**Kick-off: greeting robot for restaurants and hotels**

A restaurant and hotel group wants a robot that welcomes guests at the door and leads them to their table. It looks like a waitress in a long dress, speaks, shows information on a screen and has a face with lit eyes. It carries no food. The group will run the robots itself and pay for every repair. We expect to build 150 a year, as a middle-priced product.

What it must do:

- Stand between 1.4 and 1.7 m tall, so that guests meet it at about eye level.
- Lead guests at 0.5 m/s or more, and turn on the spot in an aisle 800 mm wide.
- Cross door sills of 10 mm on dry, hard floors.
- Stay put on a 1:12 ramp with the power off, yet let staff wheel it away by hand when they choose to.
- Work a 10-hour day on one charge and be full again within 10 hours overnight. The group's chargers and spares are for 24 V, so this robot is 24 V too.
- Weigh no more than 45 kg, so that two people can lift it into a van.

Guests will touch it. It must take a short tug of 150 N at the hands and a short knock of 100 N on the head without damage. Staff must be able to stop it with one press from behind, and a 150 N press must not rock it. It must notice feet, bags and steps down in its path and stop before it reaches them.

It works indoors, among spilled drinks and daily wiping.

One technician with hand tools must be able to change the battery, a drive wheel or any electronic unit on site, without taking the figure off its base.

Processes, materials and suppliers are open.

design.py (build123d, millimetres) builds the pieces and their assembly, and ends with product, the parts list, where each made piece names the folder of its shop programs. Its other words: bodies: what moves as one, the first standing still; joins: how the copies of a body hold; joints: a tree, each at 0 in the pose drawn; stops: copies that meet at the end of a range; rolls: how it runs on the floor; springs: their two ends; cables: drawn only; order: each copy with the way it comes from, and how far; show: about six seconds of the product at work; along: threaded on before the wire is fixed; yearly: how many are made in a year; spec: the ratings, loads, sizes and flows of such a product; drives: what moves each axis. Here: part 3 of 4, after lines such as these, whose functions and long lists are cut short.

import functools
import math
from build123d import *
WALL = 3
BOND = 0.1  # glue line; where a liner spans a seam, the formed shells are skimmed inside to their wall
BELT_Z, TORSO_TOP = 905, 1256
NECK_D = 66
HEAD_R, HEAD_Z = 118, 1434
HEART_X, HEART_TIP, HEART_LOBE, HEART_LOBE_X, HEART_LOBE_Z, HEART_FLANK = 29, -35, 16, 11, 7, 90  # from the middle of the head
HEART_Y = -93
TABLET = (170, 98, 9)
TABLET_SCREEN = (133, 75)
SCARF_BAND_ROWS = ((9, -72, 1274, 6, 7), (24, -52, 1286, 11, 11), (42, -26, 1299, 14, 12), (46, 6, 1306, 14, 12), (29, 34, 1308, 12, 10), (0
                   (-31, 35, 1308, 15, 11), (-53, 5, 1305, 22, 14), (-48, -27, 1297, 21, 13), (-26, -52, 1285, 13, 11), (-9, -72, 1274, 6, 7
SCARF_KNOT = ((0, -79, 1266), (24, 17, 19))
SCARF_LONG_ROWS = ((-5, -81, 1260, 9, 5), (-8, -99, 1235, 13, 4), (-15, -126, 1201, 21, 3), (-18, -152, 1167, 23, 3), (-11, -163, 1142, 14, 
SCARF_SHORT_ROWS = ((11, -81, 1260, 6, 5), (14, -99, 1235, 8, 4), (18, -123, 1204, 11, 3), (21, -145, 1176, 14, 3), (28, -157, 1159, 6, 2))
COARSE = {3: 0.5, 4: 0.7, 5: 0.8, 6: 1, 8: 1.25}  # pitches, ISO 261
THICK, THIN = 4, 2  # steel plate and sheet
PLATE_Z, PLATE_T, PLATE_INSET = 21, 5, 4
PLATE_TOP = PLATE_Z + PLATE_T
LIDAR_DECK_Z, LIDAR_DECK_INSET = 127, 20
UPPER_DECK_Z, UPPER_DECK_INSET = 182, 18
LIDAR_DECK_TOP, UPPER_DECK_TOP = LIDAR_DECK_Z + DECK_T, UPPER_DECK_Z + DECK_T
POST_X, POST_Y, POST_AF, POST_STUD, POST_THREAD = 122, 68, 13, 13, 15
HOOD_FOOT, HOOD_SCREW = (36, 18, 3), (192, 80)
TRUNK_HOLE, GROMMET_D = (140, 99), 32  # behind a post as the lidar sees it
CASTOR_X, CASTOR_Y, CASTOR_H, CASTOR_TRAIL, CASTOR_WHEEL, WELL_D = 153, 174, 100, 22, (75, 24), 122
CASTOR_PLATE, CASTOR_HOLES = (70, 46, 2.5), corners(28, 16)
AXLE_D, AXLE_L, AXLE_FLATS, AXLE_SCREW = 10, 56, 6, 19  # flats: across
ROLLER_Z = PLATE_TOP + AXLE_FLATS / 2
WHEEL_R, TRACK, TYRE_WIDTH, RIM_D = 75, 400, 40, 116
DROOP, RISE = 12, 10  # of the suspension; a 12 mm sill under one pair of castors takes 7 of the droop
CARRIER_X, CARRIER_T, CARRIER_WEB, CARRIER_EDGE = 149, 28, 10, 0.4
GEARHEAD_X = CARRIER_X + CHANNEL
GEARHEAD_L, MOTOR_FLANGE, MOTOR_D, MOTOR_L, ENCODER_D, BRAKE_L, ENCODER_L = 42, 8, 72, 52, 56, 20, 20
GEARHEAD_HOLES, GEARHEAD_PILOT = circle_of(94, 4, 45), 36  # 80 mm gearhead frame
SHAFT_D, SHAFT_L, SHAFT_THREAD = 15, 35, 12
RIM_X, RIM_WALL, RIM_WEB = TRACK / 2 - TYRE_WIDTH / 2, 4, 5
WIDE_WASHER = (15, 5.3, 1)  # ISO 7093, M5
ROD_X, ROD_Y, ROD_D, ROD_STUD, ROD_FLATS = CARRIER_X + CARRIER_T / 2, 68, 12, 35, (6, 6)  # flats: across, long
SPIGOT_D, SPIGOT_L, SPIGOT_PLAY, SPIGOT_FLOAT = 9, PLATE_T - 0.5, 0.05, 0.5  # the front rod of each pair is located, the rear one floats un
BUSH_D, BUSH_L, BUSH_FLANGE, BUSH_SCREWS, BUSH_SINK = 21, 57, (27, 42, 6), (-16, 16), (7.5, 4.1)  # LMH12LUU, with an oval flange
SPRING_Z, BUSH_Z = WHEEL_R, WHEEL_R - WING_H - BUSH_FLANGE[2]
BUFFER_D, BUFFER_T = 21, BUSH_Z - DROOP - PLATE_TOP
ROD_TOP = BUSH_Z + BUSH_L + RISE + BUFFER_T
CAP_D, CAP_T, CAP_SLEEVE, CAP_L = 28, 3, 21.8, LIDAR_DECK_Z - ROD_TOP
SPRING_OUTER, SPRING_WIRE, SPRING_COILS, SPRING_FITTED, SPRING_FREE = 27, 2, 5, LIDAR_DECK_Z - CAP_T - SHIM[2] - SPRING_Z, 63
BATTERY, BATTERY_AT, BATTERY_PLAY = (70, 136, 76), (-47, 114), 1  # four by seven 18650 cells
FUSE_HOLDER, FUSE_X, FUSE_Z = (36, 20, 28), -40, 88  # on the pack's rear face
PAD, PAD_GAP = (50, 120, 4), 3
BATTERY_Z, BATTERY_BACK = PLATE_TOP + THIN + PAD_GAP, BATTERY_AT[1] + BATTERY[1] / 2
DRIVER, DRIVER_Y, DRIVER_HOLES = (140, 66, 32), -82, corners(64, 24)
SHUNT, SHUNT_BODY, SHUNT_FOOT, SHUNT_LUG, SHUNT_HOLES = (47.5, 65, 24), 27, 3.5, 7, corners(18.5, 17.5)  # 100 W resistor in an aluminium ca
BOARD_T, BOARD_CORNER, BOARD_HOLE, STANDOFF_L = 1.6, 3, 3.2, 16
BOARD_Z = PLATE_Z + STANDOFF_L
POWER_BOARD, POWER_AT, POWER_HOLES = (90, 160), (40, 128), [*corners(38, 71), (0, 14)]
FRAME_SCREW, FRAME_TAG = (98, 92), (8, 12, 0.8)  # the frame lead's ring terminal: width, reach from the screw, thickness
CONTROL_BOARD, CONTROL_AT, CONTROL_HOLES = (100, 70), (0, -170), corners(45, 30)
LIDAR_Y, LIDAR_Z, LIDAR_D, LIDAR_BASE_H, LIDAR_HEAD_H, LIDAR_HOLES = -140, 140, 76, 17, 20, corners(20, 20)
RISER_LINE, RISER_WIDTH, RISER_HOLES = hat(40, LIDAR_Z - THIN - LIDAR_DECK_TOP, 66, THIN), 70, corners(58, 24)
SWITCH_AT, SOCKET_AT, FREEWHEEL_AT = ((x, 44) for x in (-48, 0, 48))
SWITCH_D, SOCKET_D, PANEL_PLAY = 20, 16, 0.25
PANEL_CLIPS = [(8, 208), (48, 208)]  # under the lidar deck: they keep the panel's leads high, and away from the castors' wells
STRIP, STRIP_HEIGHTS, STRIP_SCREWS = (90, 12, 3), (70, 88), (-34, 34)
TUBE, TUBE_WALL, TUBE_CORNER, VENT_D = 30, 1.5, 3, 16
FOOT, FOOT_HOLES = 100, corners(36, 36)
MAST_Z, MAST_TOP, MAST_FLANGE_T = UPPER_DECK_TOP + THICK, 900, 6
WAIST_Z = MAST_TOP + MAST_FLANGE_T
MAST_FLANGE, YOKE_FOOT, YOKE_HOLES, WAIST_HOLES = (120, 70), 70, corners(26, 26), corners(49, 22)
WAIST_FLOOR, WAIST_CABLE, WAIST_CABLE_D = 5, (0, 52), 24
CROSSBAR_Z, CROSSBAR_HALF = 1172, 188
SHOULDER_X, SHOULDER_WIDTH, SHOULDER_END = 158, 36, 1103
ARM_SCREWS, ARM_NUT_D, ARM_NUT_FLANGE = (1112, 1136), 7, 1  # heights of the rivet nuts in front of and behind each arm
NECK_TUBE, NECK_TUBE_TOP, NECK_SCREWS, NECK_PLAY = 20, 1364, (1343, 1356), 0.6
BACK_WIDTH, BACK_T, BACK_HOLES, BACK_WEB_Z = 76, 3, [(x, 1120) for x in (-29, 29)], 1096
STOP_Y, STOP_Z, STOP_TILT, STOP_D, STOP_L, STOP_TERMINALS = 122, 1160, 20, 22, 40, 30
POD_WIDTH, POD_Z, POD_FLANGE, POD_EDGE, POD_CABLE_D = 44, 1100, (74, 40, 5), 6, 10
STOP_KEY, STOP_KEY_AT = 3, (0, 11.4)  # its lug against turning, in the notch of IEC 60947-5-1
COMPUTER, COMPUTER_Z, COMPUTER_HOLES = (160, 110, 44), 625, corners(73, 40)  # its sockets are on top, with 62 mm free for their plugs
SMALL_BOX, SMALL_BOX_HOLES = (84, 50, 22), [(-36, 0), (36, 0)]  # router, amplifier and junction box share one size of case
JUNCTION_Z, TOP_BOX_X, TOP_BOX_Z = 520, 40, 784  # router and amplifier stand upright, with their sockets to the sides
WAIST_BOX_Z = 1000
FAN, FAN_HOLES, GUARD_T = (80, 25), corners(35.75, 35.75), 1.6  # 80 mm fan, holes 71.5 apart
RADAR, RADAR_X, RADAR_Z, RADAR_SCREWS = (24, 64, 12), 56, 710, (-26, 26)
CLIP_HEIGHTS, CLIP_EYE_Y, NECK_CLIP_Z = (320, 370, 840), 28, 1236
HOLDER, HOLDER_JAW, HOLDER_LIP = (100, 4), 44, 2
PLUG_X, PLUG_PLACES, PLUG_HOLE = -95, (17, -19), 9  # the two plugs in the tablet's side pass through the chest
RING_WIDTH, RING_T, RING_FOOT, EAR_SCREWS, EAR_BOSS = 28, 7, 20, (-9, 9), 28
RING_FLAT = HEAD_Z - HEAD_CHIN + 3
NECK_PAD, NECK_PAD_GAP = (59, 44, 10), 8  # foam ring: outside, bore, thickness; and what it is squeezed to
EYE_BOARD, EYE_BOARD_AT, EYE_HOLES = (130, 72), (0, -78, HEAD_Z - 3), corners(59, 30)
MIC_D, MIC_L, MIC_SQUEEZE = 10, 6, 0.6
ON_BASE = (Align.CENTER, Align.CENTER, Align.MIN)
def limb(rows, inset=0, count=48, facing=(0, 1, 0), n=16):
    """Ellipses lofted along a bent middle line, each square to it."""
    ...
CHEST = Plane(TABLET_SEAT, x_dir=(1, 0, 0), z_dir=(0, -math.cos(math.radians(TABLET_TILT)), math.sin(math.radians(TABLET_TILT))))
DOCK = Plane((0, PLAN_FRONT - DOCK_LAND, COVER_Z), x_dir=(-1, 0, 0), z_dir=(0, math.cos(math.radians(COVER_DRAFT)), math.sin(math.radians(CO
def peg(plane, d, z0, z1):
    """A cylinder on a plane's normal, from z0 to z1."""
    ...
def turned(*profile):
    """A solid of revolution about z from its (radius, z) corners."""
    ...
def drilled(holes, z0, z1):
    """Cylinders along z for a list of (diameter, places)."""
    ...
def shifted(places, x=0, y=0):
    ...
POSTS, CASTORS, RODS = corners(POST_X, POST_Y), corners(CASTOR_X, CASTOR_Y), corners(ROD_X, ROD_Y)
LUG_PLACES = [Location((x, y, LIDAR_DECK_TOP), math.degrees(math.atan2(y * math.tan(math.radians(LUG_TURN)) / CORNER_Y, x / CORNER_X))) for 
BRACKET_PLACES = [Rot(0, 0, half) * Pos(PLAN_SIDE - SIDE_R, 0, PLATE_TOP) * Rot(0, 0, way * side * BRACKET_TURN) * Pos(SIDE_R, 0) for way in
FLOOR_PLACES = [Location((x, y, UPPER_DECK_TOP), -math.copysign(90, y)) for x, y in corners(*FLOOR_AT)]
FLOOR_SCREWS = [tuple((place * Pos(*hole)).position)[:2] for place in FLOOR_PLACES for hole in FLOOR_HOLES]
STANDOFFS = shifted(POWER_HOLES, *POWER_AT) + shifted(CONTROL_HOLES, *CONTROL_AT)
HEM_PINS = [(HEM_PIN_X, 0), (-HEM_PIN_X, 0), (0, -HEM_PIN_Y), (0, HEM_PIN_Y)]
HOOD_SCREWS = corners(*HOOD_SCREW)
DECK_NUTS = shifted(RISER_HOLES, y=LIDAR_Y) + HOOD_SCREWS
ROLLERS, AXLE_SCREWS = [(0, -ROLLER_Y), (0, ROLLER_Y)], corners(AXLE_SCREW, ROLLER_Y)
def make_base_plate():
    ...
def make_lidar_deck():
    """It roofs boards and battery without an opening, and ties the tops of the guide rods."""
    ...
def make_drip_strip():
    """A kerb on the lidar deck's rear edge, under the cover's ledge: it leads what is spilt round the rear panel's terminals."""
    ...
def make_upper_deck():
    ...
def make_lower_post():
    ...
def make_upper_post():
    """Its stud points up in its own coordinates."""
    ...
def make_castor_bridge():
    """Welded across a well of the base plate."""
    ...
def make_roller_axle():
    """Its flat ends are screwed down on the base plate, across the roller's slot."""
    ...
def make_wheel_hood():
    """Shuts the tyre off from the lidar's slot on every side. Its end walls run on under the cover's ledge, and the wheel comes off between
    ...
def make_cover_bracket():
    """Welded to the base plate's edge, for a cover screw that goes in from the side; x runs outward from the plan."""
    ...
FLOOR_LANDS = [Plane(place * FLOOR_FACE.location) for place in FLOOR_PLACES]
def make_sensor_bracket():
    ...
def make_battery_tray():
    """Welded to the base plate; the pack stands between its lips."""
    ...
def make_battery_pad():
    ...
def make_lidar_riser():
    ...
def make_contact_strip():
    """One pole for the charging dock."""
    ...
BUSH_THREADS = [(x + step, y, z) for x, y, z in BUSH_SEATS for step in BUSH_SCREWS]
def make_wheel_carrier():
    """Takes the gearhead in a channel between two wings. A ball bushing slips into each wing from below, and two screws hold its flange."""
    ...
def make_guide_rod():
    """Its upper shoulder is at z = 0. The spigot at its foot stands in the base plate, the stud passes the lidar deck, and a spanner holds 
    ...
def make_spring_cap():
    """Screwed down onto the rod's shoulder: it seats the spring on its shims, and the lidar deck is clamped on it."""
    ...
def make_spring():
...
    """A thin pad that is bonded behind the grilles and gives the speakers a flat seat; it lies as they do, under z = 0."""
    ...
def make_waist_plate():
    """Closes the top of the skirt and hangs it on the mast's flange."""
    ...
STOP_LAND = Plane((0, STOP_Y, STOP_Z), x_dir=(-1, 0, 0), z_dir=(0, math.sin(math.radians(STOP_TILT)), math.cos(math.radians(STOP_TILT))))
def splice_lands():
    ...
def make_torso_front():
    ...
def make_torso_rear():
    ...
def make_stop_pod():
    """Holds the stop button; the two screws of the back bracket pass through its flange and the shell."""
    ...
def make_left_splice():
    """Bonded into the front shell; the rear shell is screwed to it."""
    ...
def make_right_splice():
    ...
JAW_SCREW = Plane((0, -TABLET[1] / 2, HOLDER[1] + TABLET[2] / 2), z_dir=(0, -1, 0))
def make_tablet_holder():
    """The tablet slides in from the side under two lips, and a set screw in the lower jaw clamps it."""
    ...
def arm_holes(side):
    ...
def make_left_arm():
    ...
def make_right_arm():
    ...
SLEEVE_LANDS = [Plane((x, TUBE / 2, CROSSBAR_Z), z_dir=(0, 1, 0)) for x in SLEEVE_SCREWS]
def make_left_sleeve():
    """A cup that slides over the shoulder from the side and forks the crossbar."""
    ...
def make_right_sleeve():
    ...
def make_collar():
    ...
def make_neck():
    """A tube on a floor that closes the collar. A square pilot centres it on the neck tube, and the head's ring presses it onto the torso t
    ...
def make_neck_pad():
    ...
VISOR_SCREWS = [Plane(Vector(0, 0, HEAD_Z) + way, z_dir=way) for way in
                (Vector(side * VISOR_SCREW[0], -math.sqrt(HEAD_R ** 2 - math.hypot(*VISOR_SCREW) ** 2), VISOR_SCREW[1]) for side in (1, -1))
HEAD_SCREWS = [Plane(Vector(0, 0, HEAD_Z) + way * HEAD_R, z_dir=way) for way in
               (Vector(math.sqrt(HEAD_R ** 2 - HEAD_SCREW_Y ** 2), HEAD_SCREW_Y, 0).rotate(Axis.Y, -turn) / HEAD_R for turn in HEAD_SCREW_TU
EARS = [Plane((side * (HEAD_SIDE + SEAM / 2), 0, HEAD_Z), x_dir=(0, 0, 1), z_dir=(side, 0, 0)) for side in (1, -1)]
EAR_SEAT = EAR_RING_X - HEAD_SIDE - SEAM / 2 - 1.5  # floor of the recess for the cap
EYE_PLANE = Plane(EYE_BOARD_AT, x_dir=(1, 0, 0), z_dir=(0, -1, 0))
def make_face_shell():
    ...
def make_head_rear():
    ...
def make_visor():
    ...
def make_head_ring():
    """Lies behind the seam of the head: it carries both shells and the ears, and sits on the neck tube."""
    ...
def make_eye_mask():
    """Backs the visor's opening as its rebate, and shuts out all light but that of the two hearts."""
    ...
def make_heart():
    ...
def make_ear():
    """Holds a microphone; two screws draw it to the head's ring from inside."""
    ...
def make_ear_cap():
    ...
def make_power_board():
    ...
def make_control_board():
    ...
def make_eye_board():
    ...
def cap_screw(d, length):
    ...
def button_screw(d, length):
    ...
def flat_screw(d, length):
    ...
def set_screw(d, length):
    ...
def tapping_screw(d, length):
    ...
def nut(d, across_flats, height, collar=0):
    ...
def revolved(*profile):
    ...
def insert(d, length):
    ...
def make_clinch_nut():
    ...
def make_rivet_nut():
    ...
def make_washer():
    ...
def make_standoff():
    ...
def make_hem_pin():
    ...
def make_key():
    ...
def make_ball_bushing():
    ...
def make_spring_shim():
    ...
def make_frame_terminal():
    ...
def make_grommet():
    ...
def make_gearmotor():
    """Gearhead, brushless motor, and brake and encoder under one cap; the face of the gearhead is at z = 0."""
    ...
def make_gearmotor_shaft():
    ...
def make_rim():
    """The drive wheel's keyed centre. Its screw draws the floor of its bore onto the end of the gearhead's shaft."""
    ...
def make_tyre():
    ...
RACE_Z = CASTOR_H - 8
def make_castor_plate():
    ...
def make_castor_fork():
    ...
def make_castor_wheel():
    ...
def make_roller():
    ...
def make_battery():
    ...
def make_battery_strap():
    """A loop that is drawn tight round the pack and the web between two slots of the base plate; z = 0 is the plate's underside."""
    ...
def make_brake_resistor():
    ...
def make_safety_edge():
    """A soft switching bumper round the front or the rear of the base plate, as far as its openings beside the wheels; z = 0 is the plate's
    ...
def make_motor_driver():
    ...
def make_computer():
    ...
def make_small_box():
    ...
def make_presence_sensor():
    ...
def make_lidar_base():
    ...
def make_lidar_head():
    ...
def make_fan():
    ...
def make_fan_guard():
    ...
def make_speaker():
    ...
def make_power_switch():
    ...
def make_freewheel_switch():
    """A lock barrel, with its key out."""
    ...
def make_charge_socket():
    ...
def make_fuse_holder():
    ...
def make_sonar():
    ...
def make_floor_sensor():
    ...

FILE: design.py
def make_stop_button():
    with BuildPart() as button:
        add(turned((0, -STOP_L), (9.5, -STOP_L), (9.5, -16), (STOP_D / 2, -16), (STOP_D / 2, 0), (14.5, 0), (14.5, 9), (9, 9), (9, 15), (20, 15), (20, 21), (17, 24), (9, 26), (0, 26.5)))
        add(drilled([(STOP_KEY, [STOP_KEY_AT])], 0.5 - WALL, 0))
    return button.part


def make_tablet():
    with BuildPart() as tablet:
        with BuildSketch():
            RectangleRounded(*TABLET[:2], 6)
        extrude(amount=TABLET[2])
        fillet(tablet.edges().group_by(Axis.Z)[-1], 1.5)
        with Locations((0, 0, TABLET[2])):
            Box(*TABLET_SCREEN, 2, mode=Mode.SUBTRACT)
        add([peg(Plane((-TABLET[0] / 2, s, TABLET[2] / 2), z_dir=(1, 0, 0)), 3.5, 0, 12) for s in PLUG_PLACES], mode=Mode.SUBTRACT)
    return tablet.part


def make_tablet_screen():
    with BuildPart() as screen:
        Box(*TABLET_SCREEN, 1, align=ON_BASE)
    return screen.part


def make_tablet_plug():
    return revolved((0, -11), (1.75, -11), (1.75, 0), (4, 0), (4.2, 13), (3, 16), (0, 16))


def make_microphone():
    r = (MIC_D + MIC_SQUEEZE) / 2
    return revolved((0, 0), (r, 0), (r, MIC_L), (0, MIC_L))


def make_cable_clip():
    eye = CLIP_EYE_Y - TUBE / 2
    with BuildPart() as clip:
        with BuildSketch():
            with Locations((0, eye)):
                SlotOverall(30, 16)
            Rectangle(22, eye - 4, align=(Align.CENTER, Align.MIN))
            with Locations((0, eye)):
                SlotOverall(26, 12, mode=Mode.SUBTRACT)
        extrude(amount=6, both=True)
    return clip.part


def make_scarf():
    """A band round the neck, the knot, and two ends that lie over the tablet."""
    centre, size = SCARF_KNOT
    knot = Solid.make_sphere(1).transform_geometry(Matrix([[size[0], 0, 0, centre[0]], [0, size[1], 0, centre[1]], [0, 0, size[2], centre[2]]]))
    with BuildPart() as scarf:
        add(knot)
        add(limb(SCARF_BAND_ROWS, count=28, facing=(0, 0, 1)))
        add(limb(SCARF_LONG_ROWS, count=14))
        add(limb(SCARF_SHORT_ROWS, count=12))
        add(peg(Plane.XY, NECK_D, TORSO_TOP, HEAD_Z), mode=Mode.SUBTRACT)
    return scarf.part


# ---------------------------------------------------------------- places
DOWN, OVER = (0, 0, -1), Rot(180, 0, 0)
DRIVES = [Plane((0, 0, WHEEL_R), x_dir=(0, side, 0), z_dir=(side, 0, 0)) for side in (1, -1)]  # the robot's left, then its right
HUB_FACE = GEARHEAD_X + SHAFT_L + RIM_WEB
PANEL_FRONT = PANEL_PLANE.offset(THIN)
TABLET_PLANE = CHEST.offset(HOLDER[1])
WAIST_BOX = Plane((0, TUBE / 2, WAIST_BOX_Z), x_dir=(0, 0, 1), z_dir=(0, 1, 0))
RADAR_PLANE = Plane((RADAR_X, TUBE / 2, RADAR_Z), x_dir=(0, 0, 1), z_dir=(0, -1, 0))
LIDAR_AT = (0, LIDAR_Y, LIDAR_Z)
BOARD_TOP = BOARD_Z + BOARD_T


def on(plane, places=((0, 0),), z=0, turn=Rot(0, 0, 0)):
    """Locations at places on a plane, z above it."""
    return [plane.location * Pos(x, y, z) * turn for x, y in places]


def level(places, z, turn=Rot(0, 0, 0)):
    return on(Plane.XY, places, z, turn)


def each(planes, places=((0, 0),), z=0, turn=Rot(0, 0, 0)):
    return [location for plane in planes for location in on(plane, places, z, turn)]


def copies(piece, locations):
    return [location * piece for location in locations]


if __name__ == "__main__":
    here = Location()
    castor_planes = [Plane((x, y, 0)) for x, y in CASTORS]
    arm_lands = [land for side in (1, -1) for land, _, _ in arm_holes(side)]
    strip_screws = [(x, height) for height in STRIP_HEIGHTS for x in STRIP_SCREWS]
    ear_screws = [(z, 0) for z in EAR_SCREWS]
    sleeve_lands = [Plane((side * land.origin.X, *tuple(land.origin)[1:]), z_dir=land.z_dir) for side in (1, -1) for land in SLEEVE_LANDS]
    small_box, clinch_nut = make_small_box(), make_clinch_nut()
    assembly = Compound(children=[
        Pos(0, 0, PLATE_Z) * make_base_plate(),  # Base plate-1
        *copies(make_standoff(), level(STANDOFFS, PLATE_Z)),  # Standoff
        *copies(make_castor_bridge(), level(CASTORS, PLATE_TOP)),  # Castor bridge
        *copies(make_cover_bracket(), BRACKET_PLACES),  # Cover bracket
        Pos(*BATTERY_AT, PLATE_TOP) * SIDEWAYS * make_battery_tray(),  # Battery tray-1
        *copies(make_safety_edge(), [Pos(0, 0, PLATE_Z), Location((0, 0, PLATE_Z), 180)]),  # Safety edge
        *copies(make_castor_plate(), each(castor_planes)),  # Castor plate
        *copies(make_castor_fork(), each(castor_planes)),  # Castor fork
        *copies(make_castor_wheel(), each(castor_planes, [(0, CASTOR_TRAIL)], CASTOR_WHEEL[0] / 2, Rot(0, 90, 0))),  # Castor wheel
        *copies(button_screw(5, 8), each(castor_planes, CASTOR_HOLES, CASTOR_H - CASTOR_PLATE[2], OVER)),  # Castor screw
        *copies(make_roller_axle(), level(ROLLERS, ROLLER_Z, Plane.YZ.location)),  # Roller axle
        *copies(make_roller(), level(ROLLERS, ROLLER_Z, Plane.YZ.location)),  # Anti-tip roller
        *copies(button_screw(4, 12), level(AXLE_SCREWS, PLATE_TOP + AXLE_FLATS)),  # Axle screw
        *copies(make_guide_rod(), level(RODS, ROD_TOP)),  # Guide rod
        *copies(make_washer(), level(RODS, PLATE_Z, OVER)),  # Rod washer
        *copies(button_screw(5, 12), level(RODS, PLATE_Z - WIDE_WASHER[2], OVER)),  # Rod screw
        *copies(make_lower_post(), level(POSTS, PLATE_TOP)),  # Lower post
        *copies(button_screw(6, 16), level(POSTS, PLATE_Z, OVER)),  # Floor screw
        *copies(make_buffer(), level(RODS, PLATE_TOP) + level(RODS, ROD_TOP - BUFFER_T)),  # Buffer
        *copies(make_spring(), level(RODS, SPRING_Z)),  # Spring
        *copies(make_spring_shim(), level(RODS, SPRING_Z + SPRING_FITTED)),  # Spring shim
        *copies(make_spring_cap(), level(RODS, LIDAR_DECK_Z, OVER)),  # Spring cap
        *copies(nut(8, 13, 6.8, 2.4), level(RODS, LIDAR_DECK_TOP)),  # Rod nut
        *copies(make_wheel_carrier(), each(DRIVES, z=CARRIER_X)),  # Wheel carrier
        *copies(make_ball_bushing(), level(RODS, BUSH_Z)),  # Ball bushing
        *copies(cap_screw(4, 10), each(DRIVES, [(x, BUSH_Z + BUSH_SINK[1] - WHEEL_R) for x, _, _ in BUSH_THREADS], ROD_X, Rot(90, 0, 0))),  # Bushing screw
        *copies(make_gearmotor(), on(DRIVES[0], z=GEARHEAD_X) + on(DRIVES[1], z=GEARHEAD_X, turn=Rot(0, 0, 180))),  # Gearmotor
        *copies(make_gearmotor_shaft(), each(DRIVES, z=GEARHEAD_X)),  # Gearmotor shaft
        *copies(make_key(), each(DRIVES, z=GEARHEAD_X)),  # Key
        *copies(cap_screw(5, 60), each(DRIVES, GEARHEAD_HOLES, GEARHEAD_X - GEARHEAD_L - MOTOR_FLANGE, OVER)),  # Gearmotor screw
        *copies(make_rim(), each(DRIVES, z=RIM_X)),  # Rim
        *copies(make_tyre(), each(DRIVES, z=RIM_X)),  # Tyre
        *copies(make_washer(), each(DRIVES, z=HUB_FACE)),  # Wheel washer
        *copies(button_screw(5, 16), each(DRIVES, z=HUB_FACE + WIDE_WASHER[2])),  # Wheel screw
        Pos(*BATTERY_AT, BATTERY_Z - (PAD_GAP + PAD[2]) / 2) * make_battery_pad(),  # Battery pad-1
        Pos(*BATTERY_AT, BATTERY_Z) * make_battery(),  # Battery-1
        Pos(FUSE_X, BATTERY_BACK, FUSE_Z) * make_fuse_holder(),  # Fuse holder-1
        Pos(*BATTERY_AT, PLATE_Z) * make_battery_strap(),  # Battery strap-1
        Pos(0, DRIVER_Y, PLATE_TOP) * make_motor_driver(),  # Motor driver-1
        *copies(button_screw(4, 6), level(shifted(DRIVER_HOLES, y=DRIVER_Y), PLATE_TOP + THIN)),  # Driver screw
        Pos(0, 0, PLATE_TOP) * make_brake_resistor(),  # Brake resistor-1
        *copies(button_screw(4, 8), level(SHUNT_HOLES, PLATE_TOP + SHUNT_FOOT)),  # Resistor screw
        Pos(*FRAME_SCREW, PLATE_TOP) * make_frame_terminal(),  # Frame terminal-1
        Pos(*FRAME_SCREW, PLATE_TOP + FRAME_TAG[2]) * button_screw(4, 6),  # Frame screw-1
        Pos(*POWER_AT, BOARD_Z) * make_power_board(),  # Power board-1
        Pos(*CONTROL_AT, BOARD_Z) * make_control_board(),  # Control board-1
        *copies(button_screw(3, 6), level(STANDOFFS, BOARD_TOP)),  # Board screw
        Pos(0, 0, LIDAR_DECK_Z) * make_lidar_deck(),  # Lidar deck-1
        *copies(clinch_nut, level(DECK_NUTS, LIDAR_DECK_Z, OVER)),  # Deck nut
        *copies(make_grommet(), level([TRUNK_HOLE], LIDAR_DECK_Z) + level([TRUNK_HOLE], UPPER_DECK_Z)),  # Grommet
        Pos(0, 0, LIDAR_DECK_TOP) * make_drip_strip(),  # Drip strip-1
        Pos(0, LIDAR_Y, LIDAR_DECK_TOP) * make_lidar_riser(),  # Lidar riser-1
        *copies(button_screw(4, 8), level(shifted(RISER_HOLES, y=LIDAR_Y), LIDAR_DECK_TOP + THIN)),  # Riser screw
        Pos(LIDAR_AT) * make_lidar_base(),  # Lidar base-1
        Pos(LIDAR_AT) * Pos(0, 0, LIDAR_BASE_H + 0.1) * make_lidar_head(),  # Lidar head-1
        *copies(button_screw(3, 6), level(shifted(LIDAR_HOLES, y=LIDAR_Y), LIDAR_Z - THIN, OVER)),  # Lidar screw
        *copies(make_upper_post(), level(POSTS, LIDAR_DECK_TOP, OVER)),  # Upper post
        *copies(make_wheel_hood(), [Pos(0, 0, LIDAR_DECK_TOP), Location((0, 0, LIDAR_DECK_TOP), 180)]),  # Wheel hood
        *copies(button_screw(4, 10), level(HOOD_SCREWS, LIDAR_DECK_TOP + HOOD_FOOT[2])),  # Hood screw
        here * make_front_cover(),  # Front cover-1
        here * make_rear_cover(),  # Rear cover-1
        *copies(make_cover_splice(), [here, Rot(0, 0, 180)]),  # Cover splice
        *copies(insert(3, 4), each(seam_lands(), z=-WALL - 0.2)),  # Seam insert
        *copies(flat_screw(3, 8), each(seam_lands())),  # Seam screw
        *copies(make_cover_lug(), LUG_PLACES),  # Cover lug
        *copies(flat_screw(3, 8), each(COVER_LANDS)),  # Cover screw
        *copies(make_power_switch(), on(DOCK, [SWITCH_AT])),  # Power switch
        *copies(make_freewheel_switch(), on(DOCK, [FREEWHEEL_AT])),  # Freewheel switch
        *copies(nut(20, 30, 10), on(DOCK, [SWITCH_AT, FREEWHEEL_AT], -WALL, OVER)),  # Switch nut
        *copies(make_charge_socket(), on(DOCK, [SOCKET_AT])),  # Charge socket
        *copies(nut(16, 24, 8), on(DOCK, [SOCKET_AT], -WALL, OVER) + on(sonar_land(), z=-WALL - BOND, turn=OVER) + each(FLOOR_LANDS, z=-THIN, turn=OVER)),  # Panel nut
        *copies(make_contact_strip(), on(DOCK, [(0, height) for height in STRIP_HEIGHTS])),  # Contact strip
        *copies(flat_screw(3, 12), on(DOCK, strip_screws, STRIP[2])),  # Contact screw
        *copies(nut(3, 5.5, 2.4, 1.6), on(DOCK, strip_screws, -WALL, OVER)),  # Contact nut
        Pos(0, 0, UPPER_DECK_Z) * make_upper_deck(),  # Upper deck-1
        *copies(button_screw(6, 16), level(POSTS, UPPER_DECK_TOP)),  # Deck screw
        *copies(make_hem_pin(), level(HEM_PINS, UPPER_DECK_Z)),  # Hem pin
        *copies(make_sensor_bracket(), FLOOR_PLACES),  # Sensor bracket
        *copies(button_screw(4, 6), level(FLOOR_SCREWS, UPPER_DECK_TOP + THIN)),  # Bracket screw
        *copies(make_floor_sensor(), each(FLOOR_LANDS)),  # Floor sensor
        Pos(0, 0, UPPER_DECK_TOP) * make_mast_foot(),  # Mast foot-1
        Pos(0, 0, MAST_Z) * make_mast_tube(),  # Mast tube-1
        Pos(0, 0, MAST_TOP) * make_mast_flange(),  # Mast flange-1
        *copies(cap_screw(8, 20), level(FOOT_HOLES, UPPER_DECK_Z, OVER)),  # Mast bolt
        *copies(nut(8, 13, 6.8, 2.4), level(FOOT_HOLES, MAST_Z)),  # Mast nut
        *copies(make_cable_clip(), [*(Pos(0, TUBE / 2, z) for z in CLIP_HEIGHTS), Pos(0, NECK_TUBE / 2, NECK_CLIP_Z), *level(PANEL_CLIPS, LIDAR_DECK_Z, Rot(-90, 0, 0))]),  # Cable clip
        *copies(make_electronics_tray(), on(PANEL_PLANE)),  # Electronics tray
        *copies(clinch_nut, on(PANEL_PLANE, PANEL_NUTS, turn=OVER)),  # Tray nut
        *copies(tapping_screw(4.2, 9.5), on(PANEL_FRONT, PANEL_FIXINGS)),  # Tray screw
        *copies(make_computer(), on(PANEL_FRONT, [(0, COMPUTER_Z)])),  # Computer
        *copies(small_box, on(PANEL_FRONT, [(-TOP_BOX_X, TOP_BOX_Z)], turn=SIDEWAYS)),  # Router
        *copies(small_box, on(PANEL_FRONT, [(TOP_BOX_X, TOP_BOX_Z)], turn=SIDEWAYS)),  # Amplifier
        *copies(small_box, on(PANEL_FRONT, [(0, JUNCTION_Z)]) + on(WAIST_BOX)),  # Junction box
        *copies(button_screw(4, 8), on(PANEL_FRONT, PANEL_NUTS, THIN)),  # Unit screw
        RADAR_PLANE.location * make_presence_sensor(),  # Presence sensor-1
        *copies(tapping_screw(2.9, 9.5), on(RADAR_PLANE, [(x, 0) for x in RADAR_SCREWS], THIN)),  # Sensor screw
        here * make_skirt_front(),  # Skirt front-1
        here * make_skirt_rear(),  # Skirt rear-1
        *copies(make_side_lug(), [here, Rot(0, 0, 180)]),  # Side lug
        *copies(make_end_lug(), [here, Rot(0, 0, 180)]),  # End lug
        *copies(make_skirt_splice(), [here, Rot(0, 0, 180)]),  # Skirt splice
        *copies(make_upper_splice(), [here, Rot(0, 0, 180)]),  # Upper splice
        here * make_waist_plate(),  # Waist plate-1
        *copies(button_screw(5, 10), level(WAIST_HOLES, WAIST_Z + WAIST_FLOOR)),  # Waist screw
        sonar_land().location * make_sonar(),  # Ultrasonic sensor-1
        speaker_plane().location * make_speaker_baffle(),  # Speaker baffle-1
        *copies(insert(3, 4), on(speaker_plane(), SPEAKER_SCREWS)),  # Speaker insert
        *copies(make_speaker(), on(speaker_plane(), SPEAKERS)),  # Speaker
        *copies(button_screw(3, 6), on(speaker_plane(), SPEAKER_SCREWS, 2.5)),  # Speaker screw
        here * make_lower_rail(),  # Lower rail-1
        here * make_upper_rail(),  # Upper rail-1
        side_rail_plane(1).location * make_left_rail(),  # Left rail-1
        side_rail_plane(-1).location * make_right_rail(),  # Right rail-1
        *copies(insert(4, 6), each(hatch_lands(), z=-WALL - 0.4)),  # Rail insert
        here * make_hatch(),  # Hatch-1
        *copies(button_screw(4, 10), each(hatch_lands())),  # Hatch screw
        fan_plane().location * make_fan_duct(),  # Fan duct-1
        fan_plane().location * make_fan(),  # Fan-1
        fan_plane().offset(FAN[1]).location * make_fan_guard(),  # Fan guard-1
        *copies(tapping_screw(4.2, 38), on(fan_plane(), FAN_HOLES, FAN[1] + GUARD_T)),  # Fan screw
        Pos(0, 0, WAIST_Z) * make_yoke_foot(),  # Yoke foot-1
        Pos(0, 0, YOKE_Z) * make_yoke_post(),  # Yoke post-1
        Pos(CROSSBAR_HALF, 0, CROSSBAR_Z) * Rot(0, -90, 0) * make_crossbar(),  # Crossbar-1
        Pos(0, 0, NECK_TUBE_Z) * make_neck_tube(),  # Neck tube-1
        *copies(make_shoulder_fork(), [Pos(side * SHOULDER_X, 0, 0) * Rot(0, 0, side * 90) for side in (1, -1)]),  # Shoulder fork
        SIDEWAYS * make_chest_bracket(),  # Chest bracket-1
        SIDEWAYS * make_back_bracket(),  # Back bracket-1
        *copies(clinch_nut, each(CHEST_SCREWS, z=-WALL - THIN, turn=OVER) + each(BACK_SCREWS, z=-WALL - BACK_T, turn=OVER)),  # Bracket nut
        *copies(cap_screw(6, 10), level(YOKE_HOLES, YOKE_Z)),  # Yoke screw
        *copies(tapping_screw(4.2, 9.5), on(WAIST_BOX, SMALL_BOX_HOLES, THIN)),  # Junction screw
        here * make_torso_front(),  # Torso front-1
        here * make_torso_rear(),  # Torso rear-1
        here * make_left_splice(),  # Left splice-1
        here * make_right_splice(),  # Right splice-1
        *copies(insert(3, 4), each(splice_lands(), z=-WALL - 0.4)),  # Splice insert
        *copies(flat_screw(3, 8), each(splice_lands())),  # Splice screw
        here * make_stop_pod(),  # Stop pod-1
        *copies(button_screw(4, 16), each(BACK_SCREWS, z=POD_FLANGE[2])),  # Back screw
        STOP_LAND.location * make_stop_button(),  # Stop button-1
        *copies(nut(STOP_D, 27, 5), on(STOP_LAND, z=-WALL, turn=OVER)),  # Stop nut
        CHEST.location * make_tablet_holder(),  # Tablet holder-1
        *copies(flat_screw(4, 12), each(CHEST_SCREWS, z=HOLDER[1])),  # Holder screw
        CHEST.location * JAW_SCREW.offset(9).location * insert(4, 6),  # Jaw insert-1
        CHEST.location * JAW_SCREW.offset(10).location * set_screw(4, 10),  # Jaw screw-1
        TABLET_PLANE.location * make_tablet(),  # Tablet-1
        TABLET_PLANE.offset(TABLET[2] - 1).location * make_tablet_screen(),  # Tablet screen-1
        *copies(make_tablet_plug(), on(TABLET_PLANE, [(-TABLET[0] / 2, s) for s in PLUG_PLACES], TABLET[2] / 2, Rot(0, -90, 0))),  # Tablet plug
        here * make_left_arm(),  # Left arm-1
        here * make_right_arm(),  # Right arm-1
        *copies(make_rivet_nut(), each(arm_lands)),  # Arm nut
        *copies(button_screw(5, 12), each(arm_lands, z=ARM_NUT_FLANGE + THICK)),  # Arm screw
        here * make_left_sleeve(),  # Left sleeve-1
        here * make_right_sleeve(),  # Right sleeve-1
        *copies(tapping_screw(4.2, 9.5), each(sleeve_lands, z=WALL)),  # Sleeve screw
        here * make_collar(),  # Collar-1
        here * make_neck(),  # Neck-1
        Pos(0, 0, RING_FLAT - NECK_PAD_GAP) * make_neck_pad(),  # Neck pad-1
        here * make_head_ring(),  # Head ring-1
        *copies(tapping_screw(4.2, 9.5), [Plane((0, RING_WIDTH / 2, z), z_dir=(0, 1, 0)).location for z in NECK_SCREWS]),  # Neck screw
        *copies(insert(3, 4), each(HEAD_SCREWS, z=-WALL - 0.2)),  # Head insert
        here * make_face_shell(),  # Face shell-1
        here * make_head_rear(),  # Head rear-1
        *copies(flat_screw(3, 8), each(HEAD_SCREWS)),  # Head screw
        here * make_visor(),  # Visor-1
        here * make_eye_mask(),  # Eye mask-1
        *copies(insert(3, 4), each(VISOR_SCREWS, z=-WALL - 0.2)),  # Visor insert
        *copies(button_screw(3, 8), each(VISOR_SCREWS)),  # Visor screw
        *copies(make_heart(), [Plane((side * HEART_X, HEART_Y + WALL, HEAD_Z), x_dir=(1, 0, 0), z_dir=(0, -1, 0)).location for side in (1, -1)]),  # Heart
        EYE_PLANE.offset(-BOARD_T).location * make_eye_board(),  # Eye board-1
        *copies(tapping_screw(2.9, 9.5), on(EYE_PLANE, EYE_HOLES, -BOARD_T, OVER)),  # Eye screw
        *copies(make_ear(), each(EARS)),  # Ear
        *copies(insert(4, 6), each(EARS, ear_screws, turn=OVER)),  # Ear insert
        *copies(button_screw(4, 16), each(EARS, ear_screws, -RING_T - WALL, OVER)),  # Ear screw
        *copies(make_microphone(), each(EARS, z=EAR_SEAT - MIC_L)),  # Microphone
        *copies(make_ear_cap(), each(EARS, z=EAR_SEAT)),  # Ear cap
        here * make_scarf(),  # Scarf-1
    ])


# ---------------------------------------------------------------- the product
WHITE, RED, BLACK = "#f4f2ec paint", "#b3202a paint", "black paint"


def names(piece, first, last=None):
    """Copies of a piece: the first so many, or those numbered first to last."""
    return [f"{piece}-{k}" for k in (range(1, first + 1) if last is None else range(first, last + 1))]


def share(piece, k, count):
    """The copies of a piece that belong to the k-th of several like units."""
    return names(piece, (k - 1) * count + 1, k * count)

def thread(d, start, end, male=False, pitch=None):
    return {"male": male, "d": d, "pitch": pitch or COARSE[d], "from": list(start), "to": list(end)}


def unit(name, grams, finish, material="ABS", *threads):
    return {"bought": name, "grams": grams, "finish": finish, "material": material, **({"threads": list(threads)} if threads else {})}


MADE = {
    ("mild steel S235", BLACK): ("Base plate", "Upper deck", "Castor bridge", "Cover bracket", "Battery tray", "Mast foot", "Mast tube", "Mast flange", "Yoke foot", "Yoke post",
                                 "Crossbar", "Neck tube", "Shoulder fork", "Chest bracket", "Back bracket"),
    ("aluminium 5052-H32", BLACK): ("Lidar deck", "Lidar riser"),
    ("aluminium 5052-H32", "aluminium"): ("Electronics tray", "Sensor bracket"),
    ("aluminium 6061-T6", "aluminium"): ("Wheel carrier", "Spring cap"),
    ("free-cutting steel 11SMnPb30", "zinc steel"): ("Lower post", "Upper post", "Roller axle"),
    ("hardened shaft steel", "steel"): ("Guide rod",),
    ("spring steel", "blackened steel"): ("Spring",),
    ("brass C260", "nickel"): ("Contact strip",),
    ("rubber", "black rubber"): ("Buffer", "Drip strip"),
    ("foam", "dark grey plastic"): ("Battery pad", "Neck pad"),
    ("ABS", WHITE): ("Front cover", "Rear cover", "Skirt rear", "Hatch", "Collar", "Neck", "Face shell", "Head rear", "Ear cap", "Tablet holder"),
    ("ABS", RED): ("Skirt front", "Torso front", "Torso rear", "Stop pod", "Left sleeve", "Right sleeve", "Ear"),
    ("ABS", "black plastic"): ("Wheel hood", "Cover lug", "Cover splice", "Eye mask", "Speaker baffle", "Fan duct"),
    ("ABS", "light grey plastic"): ("Side lug", "End lug", "Skirt splice", "Upper splice", "Waist plate", "Lower rail", "Upper rail", "Left rail", "Right rail",
                                    "Left splice", "Right splice", "Head ring"),
    ("PVC", WHITE): ("Left arm", "Right arm"),
    ("acrylic", "smoked clear"): ("Visor",),
    ("acrylic", "#ff1420 plastic"): ("Heart",),
    ("FR4", "green plastic"): ("Power board", "Control board", "Eye board"),
}
# Screws in tapped metal go in with medium threadlocker; the nuts of rods, mast and dock strips have nylon rings.
STANDARD = {
    "ISO7380 M3x6": ("Board screw", "Lidar screw", "Speaker screw"), "ISO7380 M3x8": ("Visor screw",), "ISO7380 M4x6": ("Driver screw", "Bracket screw", "Frame screw"),
    "ISO7380 M4x8": ("Riser screw", "Resistor screw", "Unit screw"), "ISO7380 M4x10": ("Hood screw", "Hatch screw"), "ISO7380 M4x12": ("Axle screw",), "ISO7380 M4x16": ("Ear screw", "Back screw"),
    "ISO7380 M5x8": ("Castor screw",), "ISO7380 M5x10": ("Waist screw",), "ISO7380 M5x12": ("Rod screw", "Arm screw"), "ISO7380 M5x16": ("Wheel screw",), "ISO7380 M6x16": ("Floor screw", "Deck screw"),
    "ISO4762 M4x10": ("Bushing screw",), "ISO4762 M5x60": ("Gearmotor screw",), "ISO4762 M6x10": ("Yoke screw",), "ISO4762 M8x20": ("Mast bolt",),
    "ISO10642 M3x8": ("Seam screw", "Cover screw", "Splice screw", "Head screw"), "ISO10642 M3x12": ("Contact screw",), "ISO10642 M4x12": ("Holder screw",), "ISO4026 M4x10": ("Jaw screw",),
    "TAPPING 2.9x9.5": ("Sensor screw", "Eye screw"), "TAPPING 4.2x9.5": ("Tray screw", "Junction screw", "Sleeve screw", "Neck screw"), "TAPPING 4.2x38": ("Fan screw",),
    "ISO10511 M3": ("Contact nut",), "ISO7040 M8": ("Rod nut", "Mast nut"), "ISO4035 M16x1": ("Panel nut",), "ISO4035 M20x1": ("Switch nut",),
    "CLINCH M4": ("Deck nut", "Tray nut", "Bracket nut"), "STANDOFF M3x16": ("Standoff",), "STUD M5x16": ("Hem pin",),
    "INSERT M3x4": ("Seam insert", "Splice insert", "Head insert", "Visor insert", "Speaker insert"), "INSERT M4x6": ("Rail insert", "Jaw insert", "Ear insert"),
}
GEARMOTOR = "brushless motor 24 V 60 W 3000 rpm with 36:1 in-line gearhead, 80 mm frame, 15 mm shaft for 450 N radial, Hall sensors, encoder and a power-off brake of 0.06 N m"
CASTOR, LIDAR, TABLET_NAME = "swivel plate castor 75 mm, polyurethane, 60 kg", "2D lidar 25 m with its spin motor, 5 V 2.5 W", "6 inch touch tablet with camera, 5 V 4 W"
WHEEL, WASHER = "drive wheel 150 x 40, solid rubber on an aluminium centre, 15 mm keyed bore", unit("washer ISO 7093 M5", 1, "zinc steel", "steel DC01")
BARREL, SWITCH_BARREL = (thread(d, (0, 0, 0), (0, 0, -16), True, 1) for d in (SOCKET_D, SWITCH_D))
BOUGHT = {
    "Gearmotor": unit(GEARMOTOR, 2000, "dark grey paint", "aluminium A380"),
    "Gearmotor shaft": unit(GEARMOTOR, 85, "steel", "steel C45", thread(5, (0, 0, SHAFT_L), (0, 0, SHAFT_L - SHAFT_THREAD))),
    "Key": unit("parallel key DIN 6885 A 5 x 5 x 25", 5, "steel", "steel C45"),
    "Ball bushing": unit("flanged linear ball bushing LMH12LUU, 12 x 21 x 57", 105, "steel", "bearing steel 100Cr6"),
    "Spring shim": unit("shim ring DIN 988, 22 x 30 x 2", 5, "steel", "steel DC01"),
    "Rim": unit(WHEEL, 280, "aluminium", "aluminium A380"),
    "Tyre": unit(WHEEL, 310, "black rubber", "rubber"),
    "Wheel washer": WASHER,
    "Rod washer": WASHER,
    "Castor plate": unit(CASTOR, 85, "zinc steel", "steel DC01"),
    "Castor fork": unit(CASTOR, 100, "zinc steel", "steel DC01"),
    "Castor wheel": unit(CASTOR, 90, "grey plastic", "PA6"),
    "Anti-tip roller": unit("polyurethane wheel 50 x 20, 10 mm plain bore, 60 kg", 38, "grey plastic", "PA6"),
    "Battery": unit("lithium-ion battery pack 24 V 12 Ah, 7S4P, 20 A, with common-port protection board (BMS), thermistor and one XT60 lead", 1500, "#2868c8 plastic", "PVC"),
    "Battery strap": unit("hook-and-loop cinch strap 25 x 450", 12, "black plastic", "fabric"),
    "Brake resistor": unit("wirewound resistor 6.8 ohm in an aluminium case, rated 100 W", 115, "aluminium", "aluminium 6063-T6"),
    "Frame terminal": unit("crimp ring terminal M4 for 2.5 mm2", 1, "nickel", "copper"),
    "Safety edge": unit("foam rubber safety edge with a contact strip and an 8.2 kohm end resistor, self-adhesive", 90, "black rubber", "rubber"),
    "Floor sensor": unit("time-of-flight floor sensor 5 V 0.3 W, 8 zones in a 60 degree fan, 60 Hz, RS-485 and an open-collector alarm, M16 barrel", 20, "black plastic", "ABS", BARREL),
    "Motor driver": unit("two-channel brushless motor driver 24 V, 8 A a channel, with two brake outputs, RS-485", 420, "blackened steel", "aluminium 6063-T6"),
    "Lidar base": unit(LIDAR, 120, "black plastic", "ABS", *(thread(3, (x, y, 0), (x, y, 6)) for x, y in LIDAR_HOLES)),
    "Lidar head": unit(LIDAR, 70, "black plastic"),
    "Computer": unit("navigation and voice computer 12 V 10 W in a finned case", 850, "dark grey paint", "aluminium 6063-T6"),
    "Router": unit("Wi-Fi router 5 V 1.5 W", 70, "white plastic"),
    "Amplifier": unit("audio amplifier 12 V, 2 x 5 W", 90, "blackened steel", "aluminium 6063-T6"),
    "Junction box": unit("harness junction box with keyed locking sockets, 24 V 5 A", 70, "grey plastic", "PA6 V0"),
    "Presence sensor": unit("24 GHz radar presence sensor 5 V 0.4 W", 20, "black plastic"),
    "Ultrasonic sensor": unit("ultrasonic sensor 5 V, 3 m, M16 barrel", 20, "black plastic", "ABS", BARREL),
    "Fan": unit("fan 80 x 25, 12 V 1 W", 75, "black plastic", "PBT-GF30"),
    "Speaker": unit("loudspeaker 66 mm, 8 ohm 5 W", 130, "blackened steel", "steel DC01"),
    "Microphone": unit("electret microphone 6 mm in a rubber sleeve", 1, "black rubber", "rubber"),
    "Power switch": unit("round rocker switch 24 V 16 A, M20 barrel", 12, "black plastic", "PA6", SWITCH_BARREL),
    "Freewheel switch": unit("key switch 24 V 2 A, 1 NC and 1 NO contact, key trapped when turned, M20 barrel", 35, "nickel", "zinc", SWITCH_BARREL),
    "Charge socket": unit("charging socket GX16, 2 poles, 5 A", 14, "nickel", "zinc", BARREL),
    "Fuse holder": unit("capped in-line holder with a 15 A blade fuse, 58 V", 20, "black plastic", "PA6 V0"),
    "Stop button": unit("emergency stop switch 22 mm, latching, twist release, 2 NC contacts 24 V 3 A", 55, "red plastic", "PA6", thread(STOP_D, (0, 0, 0), (0, 0, -16), True, 1)),
    "Stop nut": unit("panel nut M22 x 1", 8, "nickel", "brass C360", thread(STOP_D, (0, 0, 0), (0, 0, 5), False, 1)),
    "Fan guard": unit("wire finger guard, 80 mm", 14, "chrome", "mild steel S235"),
    "Tablet": unit(TABLET_NAME, 230, "white plastic"),
    "Tablet screen": unit(TABLET_NAME, 25, "#16161a plastic", "glass"),
    "Tablet plug": unit("angled plug 3.5 mm", 3, "black plastic", "PVC"),
    "Grommet": unit("rubber grommet for a 32 mm hole", 3, "black rubber", "rubber"),
    "Cable clip": unit("self-adhesive cable clip", 3, "white plastic", "PA6"),
    "Arm nut": unit("knurled rivet nut M5", 2, "zinc steel", "cold-heading steel C10C", thread(5, (0, 0, 1), (0, 0, -11))),
    "Scarf": unit("polyester neck scarf, a knotted band", 25, "#29243a plastic", "fabric"),
}
PIECES = {name: {"folder": name.lower().replace(" ", "_"), "material": material, "finish": finish} for (material, finish), group in MADE.items() for name in group}
PIECES |= {name: {"bought": size} for size, group in STANDARD.items() for name in group} | BOUGHT
PIECES["Collar"]["inside"] = RED
PIECES["Lower post"]["threads"] = [thread(6, (0, 0, LIDAR_DECK_Z - PLATE_TOP), (0, 0, LIDAR_DECK_Z - PLATE_TOP - POST_THREAD)), thread(6, (0, 0, 0), (0, 0, POST_THREAD))]
PIECES["Guide rod"]["threads"] = [thread(8, (0, 0, 2), (0, 0, ROD_STUD), True), thread(5, (0, 0, PLATE_TOP - SPIGOT_L - ROD_TOP), (0, 0, PLATE_TOP - SPIGOT_L - ROD_TOP + POST_THREAD))]
PIECES["Spring cap"]["threads"] = [thread(8, (0, 0, 0), (0, 0, CAP_L))]
PIECES["Upper post"]["threads"] = [thread(6, (0, 0, 2), (0, 0, POST_STUD), True), thread(6, (0, 0, LIDAR_DECK_TOP - UPPER_DECK_Z), (0, 0, LIDAR_DECK_TOP - UPPER_DECK_Z + POST_THREAD))]

SIDES = ((1, "left", 1), (2, "right", -1))  # number of the copies, name, sign of x
CASTOR_NAMES = ("front left", "front right", "rear left", "rear right")  # in the order of corners()
BODIES, JOINTS, STOPS, SPRINGS = {"chassis": ["Base plate-1"], "lidar head": ["Lidar head-1"]}, [], [], []
# On a level floor the castors set the height and each suspension rests at 0; below 0 is its droop into a dip.
for k, side, sign in SIDES:
    BODIES[f"{side} carrier"] = [f"Wheel carrier-{k}", f"Gearmotor-{k}", *share("Gearmotor screw", k, 4), *share("Bushing screw", k, 4), f"Ball bushing-{k}", f"Ball bushing-{k + 2}"]
    BODIES[f"{side} wheel"] = [f"{piece}-{k}" for piece in ("Gearmotor shaft", "Key", "Rim", "Tyre", "Wheel washer", "Wheel screw")]
    JOINTS += [{"name": f"{side} suspension", "type": "slide", "on": "chassis", "moves": f"{side} carrier", "at": [sign * ROD_X, 0, WHEEL_R], "axis": [0, 0, 1], "range": [-DROOP, RISE]},
               {"name": f"{side} wheel", "type": "hinge", "on": f"{side} carrier", "moves": f"{side} wheel", "at": [sign * TRACK / 2, 0, WHEEL_R], "axis": [1, 0, 0]}]
    STOPS += [{"joint": f"{side} suspension", "at": -DROOP, "between": [f"Ball bushing-{k}", f"Buffer-{k}"]},
              {"joint": f"{side} suspension", "at": RISE, "between": [f"Ball bushing-{k}", f"Buffer-{k + 4}"]}]
    SPRINGS += [{"copy": f"Spring-{n}", "from": [f"{side} carrier", [*RODS[n - 1], SPRING_Z]], "to": ["chassis", [*RODS[n - 1], SPRING_Z + SPRING_FITTED]]} for n in (k, k + 2)]
for k, (castor, (x, y)) in enumerate(zip(CASTOR_NAMES, CASTORS), 1):
    BODIES |= {f"{castor} fork": [f"Castor fork-{k}"], f"{castor} castor wheel": [f"Castor wheel-{k}"]}
    JOINTS += [{"name": f"{castor} swivel", "type": "hinge", "on": "chassis", "moves": f"{castor} fork", "at": [x, y, RACE_Z], "axis": [0, 0, 1]},
               {"name": f"{castor} castor wheel", "type": "hinge", "on": f"{castor} fork", "moves": f"{castor} castor wheel", "at": [x, y + CASTOR_TRAIL, CASTOR_WHEEL[0] / 2], "axis": [1, 0, 0]}]
for k, (end, place) in enumerate(zip(("front", "rear"), ROLLERS), 1):
    BODIES[f"{end} roller"] = [f"Anti-tip roller-{k}"]
    JOINTS.append({"name": f"{end} roller", "type": "hinge", "on": "chassis", "moves": f"{end} roller", "at": [*place, ROLLER_Z], "axis": [1, 0, 0]})
JOINTS.append({"name": "lidar", "type": "hinge", "on": "chassis", "moves": "lidar head", "at": [0, LIDAR_Y, LIDAR_Z + LIDAR_BASE_H], "axis": [0, 0, 1]})


def joined(how, piece, *others):
    return [[other, piece, how] for other in others]


RAIL_INSERTS = {"Lower rail-1": (1, 2), "Upper rail-1": (3, 4), "Left rail-1": (5, 5), "Right rail-1": (6, 6)}  # first and last
JOINS = [
    *joined("press", "Base plate-1", *names("Standoff", len(STANDOFFS))), *joined("press", "Lidar deck-1", *names("Deck nut", len(DECK_NUTS))), *joined("press", "Upper deck-1", *names("Hem pin", 4)),
    *joined("press", "Electronics tray-1", *names("Tray nut", 10)), *joined("press", "Chest bracket-1", *names("Bracket nut", 4)), *joined("press", "Back bracket-1", *names("Bracket nut", 5, 6)),
    ["Grommet-1", "Lidar deck-1", "snap"], ["Grommet-2", "Upper deck-1", "snap"], ["Drip strip-1", "Lidar deck-1", "glue"],
    *(join for k in (1, 2) for join in (*joined("press", f"Ear-{k}", *share("Ear insert", k, 2), f"Microphone-{k}"), [f"Ear cap-{k}", f"Ear-{k}", "glue"])),
    *joined("glue", "Base plate-1", *names("Buffer", 4), *names("Safety edge", 2)), *([f"Buffer-{k + 4}", f"Spring cap-{k}", "glue"] for k in range(1, 5)),
    ["Battery pad-1", "Battery tray-1", "glue"], ["Fuse holder-1", "Battery-1", "glue"], *joined("tie", "Battery strap-1", "Battery-1", "Base plate-1"),
    # MIG fillet welds
    *joined("weld", "Base plate-1", *names("Castor bridge", 4), *names("Cover bracket", 4), "Battery tray-1"),
    *joined("weld", "Mast tube-1", "Mast foot-1", "Mast flange-1"), *joined("weld", "Yoke post-1", "Yoke foot-1", "Crossbar-1", "Back bracket-1"), *joined("weld", "Crossbar-1", "Neck tube-1", "Chest bracket-1", *names("Shoulder fork", 2)),
    *joined("glue", "Mast tube-1", *names("Cable clip", 3)), ["Cable clip-4", "Neck tube-1", "glue"], *joined("glue", "Lidar deck-1", *names("Cable clip", 5, 6)),
    *joined("glue", "Front cover-1", *names("Cover lug", 2)), *joined("glue", "Rear cover-1", *names("Cover lug", 3, 4)),
    *(join for k in (1, 2) for join in joined("press", f"Cover splice-{k}", f"Seam insert-{k}", f"Seam insert-{k + 2}")),
    *(join for half in ("Skirt front-1", "Skirt rear-1") for join in joined("glue", half, "Waist plate-1", *names("Side lug", 2), *names("Skirt splice", 2), *names("Upper splice", 2))),
    ["End lug-1", "Skirt front-1", "glue"], *joined("glue", "Skirt rear-1", "End lug-2", "Speaker baffle-1", *RAIL_INSERTS), ["Fan duct-1", "Hatch-1", "glue"],
    *(join for rail, numbers in RAIL_INSERTS.items() for join in joined("press", rail, *names("Rail insert", *numbers))), *joined("press", "Speaker baffle-1", *names("Speaker insert", 8)),
    *joined("glue", "Torso front-1", "Left splice-1", "Right splice-1"), ["Splice insert-1", "Left splice-1", "press"], ["Splice insert-2", "Right splice-1", "press"],
    ["Jaw insert-1", "Tablet holder-1", "press"], *joined("press", "Tablet-1", *names("Tablet plug", 2)),
    *joined("crimp", "Left arm-1", *names("Arm nut", 4)), *joined("crimp", "Right arm-1", *names("Arm nut", 5, 8)), ["Right arm-1", "Left arm-1", "glue"],  # at the hands
    *joined("glue", "Neck-1", "Collar-1", "Neck pad-1"), *joined("press", "Head ring-1", *names("Head insert", 3)), *joined("glue", "Face shell-1", "Head ring-1", "Eye mask-1"),
    *joined("glue", "Eye mask-1", *names("Heart", 2)), *joined("press", "Eye mask-1", *names("Visor insert", 2)), ["Scarf-1", "Neck-1", "tie"],
]

UP, AHEAD, BEHIND = (0, 0, 1), (0, -1, 0), (0, 1, 0)


def put(what, way=UP, travel=30):
    return {"put": [what] if isinstance(what, str) else what, "from": [round(v, 4) for v in way], "travel": travel}


def group(name, first, *steps):
    return {"group": name, "steps": [{"put": [first] if isinstance(first, str) else first}, *steps]}


def square_to(piece, planes, first=1, travel=20, sign=1):
    """Copies that each come along the normal of their own plane."""
    return [put(f"{piece}-{k}", plane.z_dir * sign, travel) for k, plane in enumerate(planes, first)]


def drive_steps(k, side, sign):
    inward = (-sign, 0, 0)
    return [group(f"{side} motor", [f"Gearmotor-{k}", f"Gearmotor shaft-{k}"], put(f"Key-{k}", (0, sign, 0), 10)),
            group(f"{side} drive", f"Wheel carrier-{k}", put([f"Ball bushing-{k}", f"Ball bushing-{k + 2}"], DOWN, 60), put(share("Bushing screw", k, 4), DOWN, 15),
                  put(f"@{side} motor", inward, 60), put(share("Gearmotor screw", k, 4), inward, 65)),
            put(f"@{side} drive", UP, 60)]


def wheel_steps(k, side, sign):
    out = (sign, 0, 0)
    return [put([f"Rim-{k}", f"Tyre-{k}"], out, 100), put(f"Wheel washer-{k}", out), put(f"Wheel screw-{k}", out)]


def arm_steps(k, side, way_in):
    nuts, screws = share("Arm nut", k, 4), share("Arm screw", k, 4)
    return [group(f"{side} arm", f"{side.title()} arm-1", put(nuts[:2], AHEAD, 15), put(nuts[2:], BEHIND, 15)), way_in, put(screws[:2], AHEAD, 15), put(screws[2:], BEHIND, 15)]


ORDER = [
    {"put": ["Base plate-1"]}, put([*names("Castor bridge", 4), *names("Cover bracket", 4), "Battery tray-1"]), put(names("Standoff", len(STANDOFFS)), DOWN, 20),
    *(put([f"Castor {part}-{k}" for part in ("plate", "fork", "wheel")], DOWN, 90) for k in range(1, 5)), put(names("Castor screw", 16), DOWN, 12),
    *(step for k in (1, 2) for step in (group(f"roller {k}", f"Roller axle-{k}", put(f"Anti-tip roller-{k}", (1, 0, 0), 45)), put(f"@roller {k}"))), put(names("Axle screw", 4)),
    put("Safety edge-1", AHEAD, 280), put("Safety edge-2", BEHIND, 280), put([*names("Buffer", 4), "Battery pad-1"]),
    # The rods drop through the carriers' bushings, which line up each rear rod before its screw and nut are tightened.
    *(step for side in SIDES for step in drive_steps(*side)), put(names("Guide rod", 4), UP, 85), put(names("Rod washer", 4), DOWN, 10), put(names("Rod screw", 4), DOWN, 18),
    put(names("Spring", 4), UP, 80), put(names("Spring shim", 4)),
    *(step for k in range(1, 5) for step in (group(f"cap {k}", f"Spring cap-{k}", put(f"Buffer-{k + 4}", DOWN, 10)), put(f"@cap {k}", UP, 45))),
    put(names("Lower post", 4)), put(names("Floor screw", 4), DOWN, 18),
    put(["Motor driver-1", "Brake resistor-1"], UP, 90), put(names("Driver screw", 4)), put(names("Resistor screw", 4)), put("Frame terminal-1"), put("Frame screw-1"),
    put(["Power board-1", "Control board-1"], UP, 90), put(names("Board screw", len(STANDOFFS))),
    group("lidar on its riser", "Lidar riser-1", put(["Lidar base-1", "Lidar head-1"]), put(names("Lidar screw", 4), DOWN, 12)),
    group("lidar deck", "Lidar deck-1", put(names("Deck nut", len(DECK_NUTS)), DOWN, 10), put("Grommet-1", UP, 10), put("Drip strip-1"), put(names("Cable clip", 5, 6), DOWN),
          put("@lidar on its riser"), put(names("Riser screw", 4))),
    put("@lidar deck"), put(names("Rod nut", 4)), put(names("Upper post", 4)), put(names("Wheel hood", 2)), put(names("Hood screw", 4)), *(step for side in SIDES for step in wheel_steps(*side)),
    group("mast", "Mast tube-1", put("Mast foot-1", DOWN), put("Mast flange-1")),
    *(group(f"floor sensor {k}", f"Sensor bracket-{k}", put(f"Floor sensor-{k}", land.z_dir), put(f"Panel nut-{k + 2}", -land.z_dir)) for k, land in enumerate(FLOOR_LANDS, 1)),
    group("upper deck", "Upper deck-1", put(names("Hem pin", 4), DOWN, 20), put("Grommet-2", UP, 10), put("@mast"), put(names("Mast bolt", 4), DOWN), put(names("Mast nut", 4)),
          *(put(f"@floor sensor {k}") for k in range(1, 5)), put(names("Bracket screw", len(FLOOR_SCREWS)))),
    put("@upper deck"), put(names("Deck screw", 4)), put(names("Cable clip", 3), BEHIND),
    *(group(f"rail {k + 1}", rail, *square_to("Rail insert", rail_lands(k), first)) for k, (rail, (first, _)) in enumerate(RAIL_INSERTS.items())),
    group("speakers", "Speaker baffle-1", *(put(names(piece, count), speaker_plane().z_dir) for piece, count in (("Speaker insert", 8), ("Speaker", 2), ("Speaker screw", 8)))),
    group("rear of the skirt", "Skirt rear-1", put("End lug-2", AHEAD, 270), *(put(f"@rail {k}", AHEAD, 220) for k in range(1, 5)), put("@speakers", AHEAD, 240)),
    group("skirt", "Skirt front-1", put(["End lug-1", "Waist plate-1", *names("Side lug", 2)], BEHIND, 270), put(names("Skirt splice", 2), BEHIND), put(names("Upper splice", 2), BEHIND),
          put("Ultrasonic sensor-1", sonar_land().z_dir), put("Panel nut-2", -sonar_land().z_dir), put("@rear of the skirt", BEHIND, 100)),
    put("@skirt", UP, 740), put(names("Waist screw", 4)),
    # The tray goes in, and comes out, through the hatch.
    group("electronics", "Electronics tray-1", put(names("Tray nut", 10), AHEAD, 10), put(["Computer-1", "Router-1", "Amplifier-1", "Junction box-1"], BEHIND), put(names("Unit screw", 10), BEHIND),
          put("Presence sensor-1", AHEAD), put(names("Sensor screw", 2), AHEAD)),
    put("@electronics", BEHIND, 220), put(names("Tray screw", 3), BEHIND),
    group("chest bracket", "Chest bracket-1", put(names("Bracket nut", 4), -CHEST.z_dir, 10)), group("back bracket", "Back bracket-1", put(names("Bracket nut", 5, 6), AHEAD, 10)),
    group("yoke", "Yoke post-1", put("Yoke foot-1", DOWN), put("Crossbar-1"), put("Neck tube-1"), put(names("Shoulder fork", 2), DOWN), put("@chest bracket", AHEAD), put("@back bracket", BEHIND),
          put("Cable clip-4", BEHIND)),
    put("@yoke"), put(names("Yoke screw", 4)), put("Junction box-2", BEHIND), put(names("Junction screw", 2), BEHIND),
    *(group(f"{side} splice", f"{side.title()} splice-1", *square_to("Splice insert", splice_lands()[k - 1:k], k)) for k, side, _ in SIDES),
    group("chest", "Torso front-1", put("@left splice", BEHIND), put("@right splice", BEHIND)), put("@chest", AHEAD, 140),
    group("stop pod", "Stop pod-1", put("Stop button-1", STOP_LAND.z_dir, 45), {"put": ["Stop nut-1"], "path": [[round(-STOP_L * v, 3) for v in STOP_LAND.z_dir], [0, -45, 0]]}),
    put("Torso rear-1", BEHIND, 100), put("@stop pod", BEHIND),
    put(names("Back screw", 2), BEHIND), *square_to("Splice screw", splice_lands()),
    group("holder", "Tablet holder-1", put("Jaw insert-1", -CHEST.y_dir, 10)), put("@holder", CHEST.z_dir), put(names("Holder screw", 4), CHEST.z_dir),
    put(["Tablet-1", "Tablet screen-1"], (1, 0, 0), 140), put("Jaw screw-1", -CHEST.y_dir, 15), put(names("Tablet plug", 2), (-1, 0, 0), 15),
    *arm_steps(2, "right", put("@right arm", (-1, 0, 0), 340)), *arm_steps(1, "left", {"put": ["@left arm"], "path": [[45, 0, -45], [300, 0, 0]]}),
    *(put(f"{side.title()} sleeve-1", (sign, 0, 0), 100) for _, side, sign in SIDES), put(names("Sleeve screw", 4), BEHIND, 60),
    group("collar", "Collar-1", put("Neck-1", DOWN, 100), put("Neck pad-1")), put("@collar", UP, 140),
    group("eyes", "Eye mask-1", *square_to("Visor insert", VISOR_SCREWS), put(names("Heart", 2), BEHIND), put("Eye board-1", BEHIND), put(names("Eye screw", 4), BEHIND)),
    group("head ring", "Head ring-1", *square_to("Head insert", HEAD_SCREWS)),
    *(group(f"{side} ear", f"Ear-{k}", put(share("Ear insert", k, 2), (-sign, 0, 0), 10), put(f"Microphone-{k}", (sign, 0, 0), 15), put(f"Ear cap-{k}", (sign, 0, 0))) for k, side, sign in SIDES),
    group("face", "Face shell-1", put("@eyes", BEHIND, 120), put("Visor-1", AHEAD, 40), *square_to("Visor screw", VISOR_SCREWS), put("@head ring", BEHIND),
          *(step for k, side, sign in SIDES for step in (put(f"@{side} ear", (sign, 0, 0)), put(share("Ear screw", k, 2), (-sign, 0, 0), 20)))),
    put("@face", UP, 60), put(names("Neck screw", 2), BEHIND),
    {"put": ["Head rear-1"], "path": [[0, 15, 0], [0, 80, 55]]}, *square_to("Head screw", HEAD_SCREWS),
    group("hatch", "Hatch-1", *(put(piece, fan_plane().z_dir, 45) for piece in ("Fan duct-1", "Fan-1", "Fan guard-1", names("Fan screw", 4)))),
    put("@hatch", BEHIND, 130), *square_to("Hatch screw", hatch_lands()),
    {"put": ["Scarf-1"], "in_place": "tied"},
    # Battery and covers go on last, with the robot on its wheels.
    group("battery", "Battery-1", put("Fuse holder-1", BEHIND)), {"put": ["@battery"], "path": [[0, 0, 11], [0, 240, 0]]}, {"put": ["Battery strap-1"], "in_place": "threaded"},
    *(group(f"{side} seam", f"Cover splice-{k}", *(put(f"Seam insert-{n}", seam_lands()[n - 1].z_dir, 10) for n in (k, k + 2))) for k, side, _ in SIDES),
    group("front cover", "Front cover-1", put(names("Cover lug", 2), DOWN, 130), put("@left seam", BEHIND), put("@right seam", BEHIND), *square_to("Seam screw", seam_lands()[:2])),
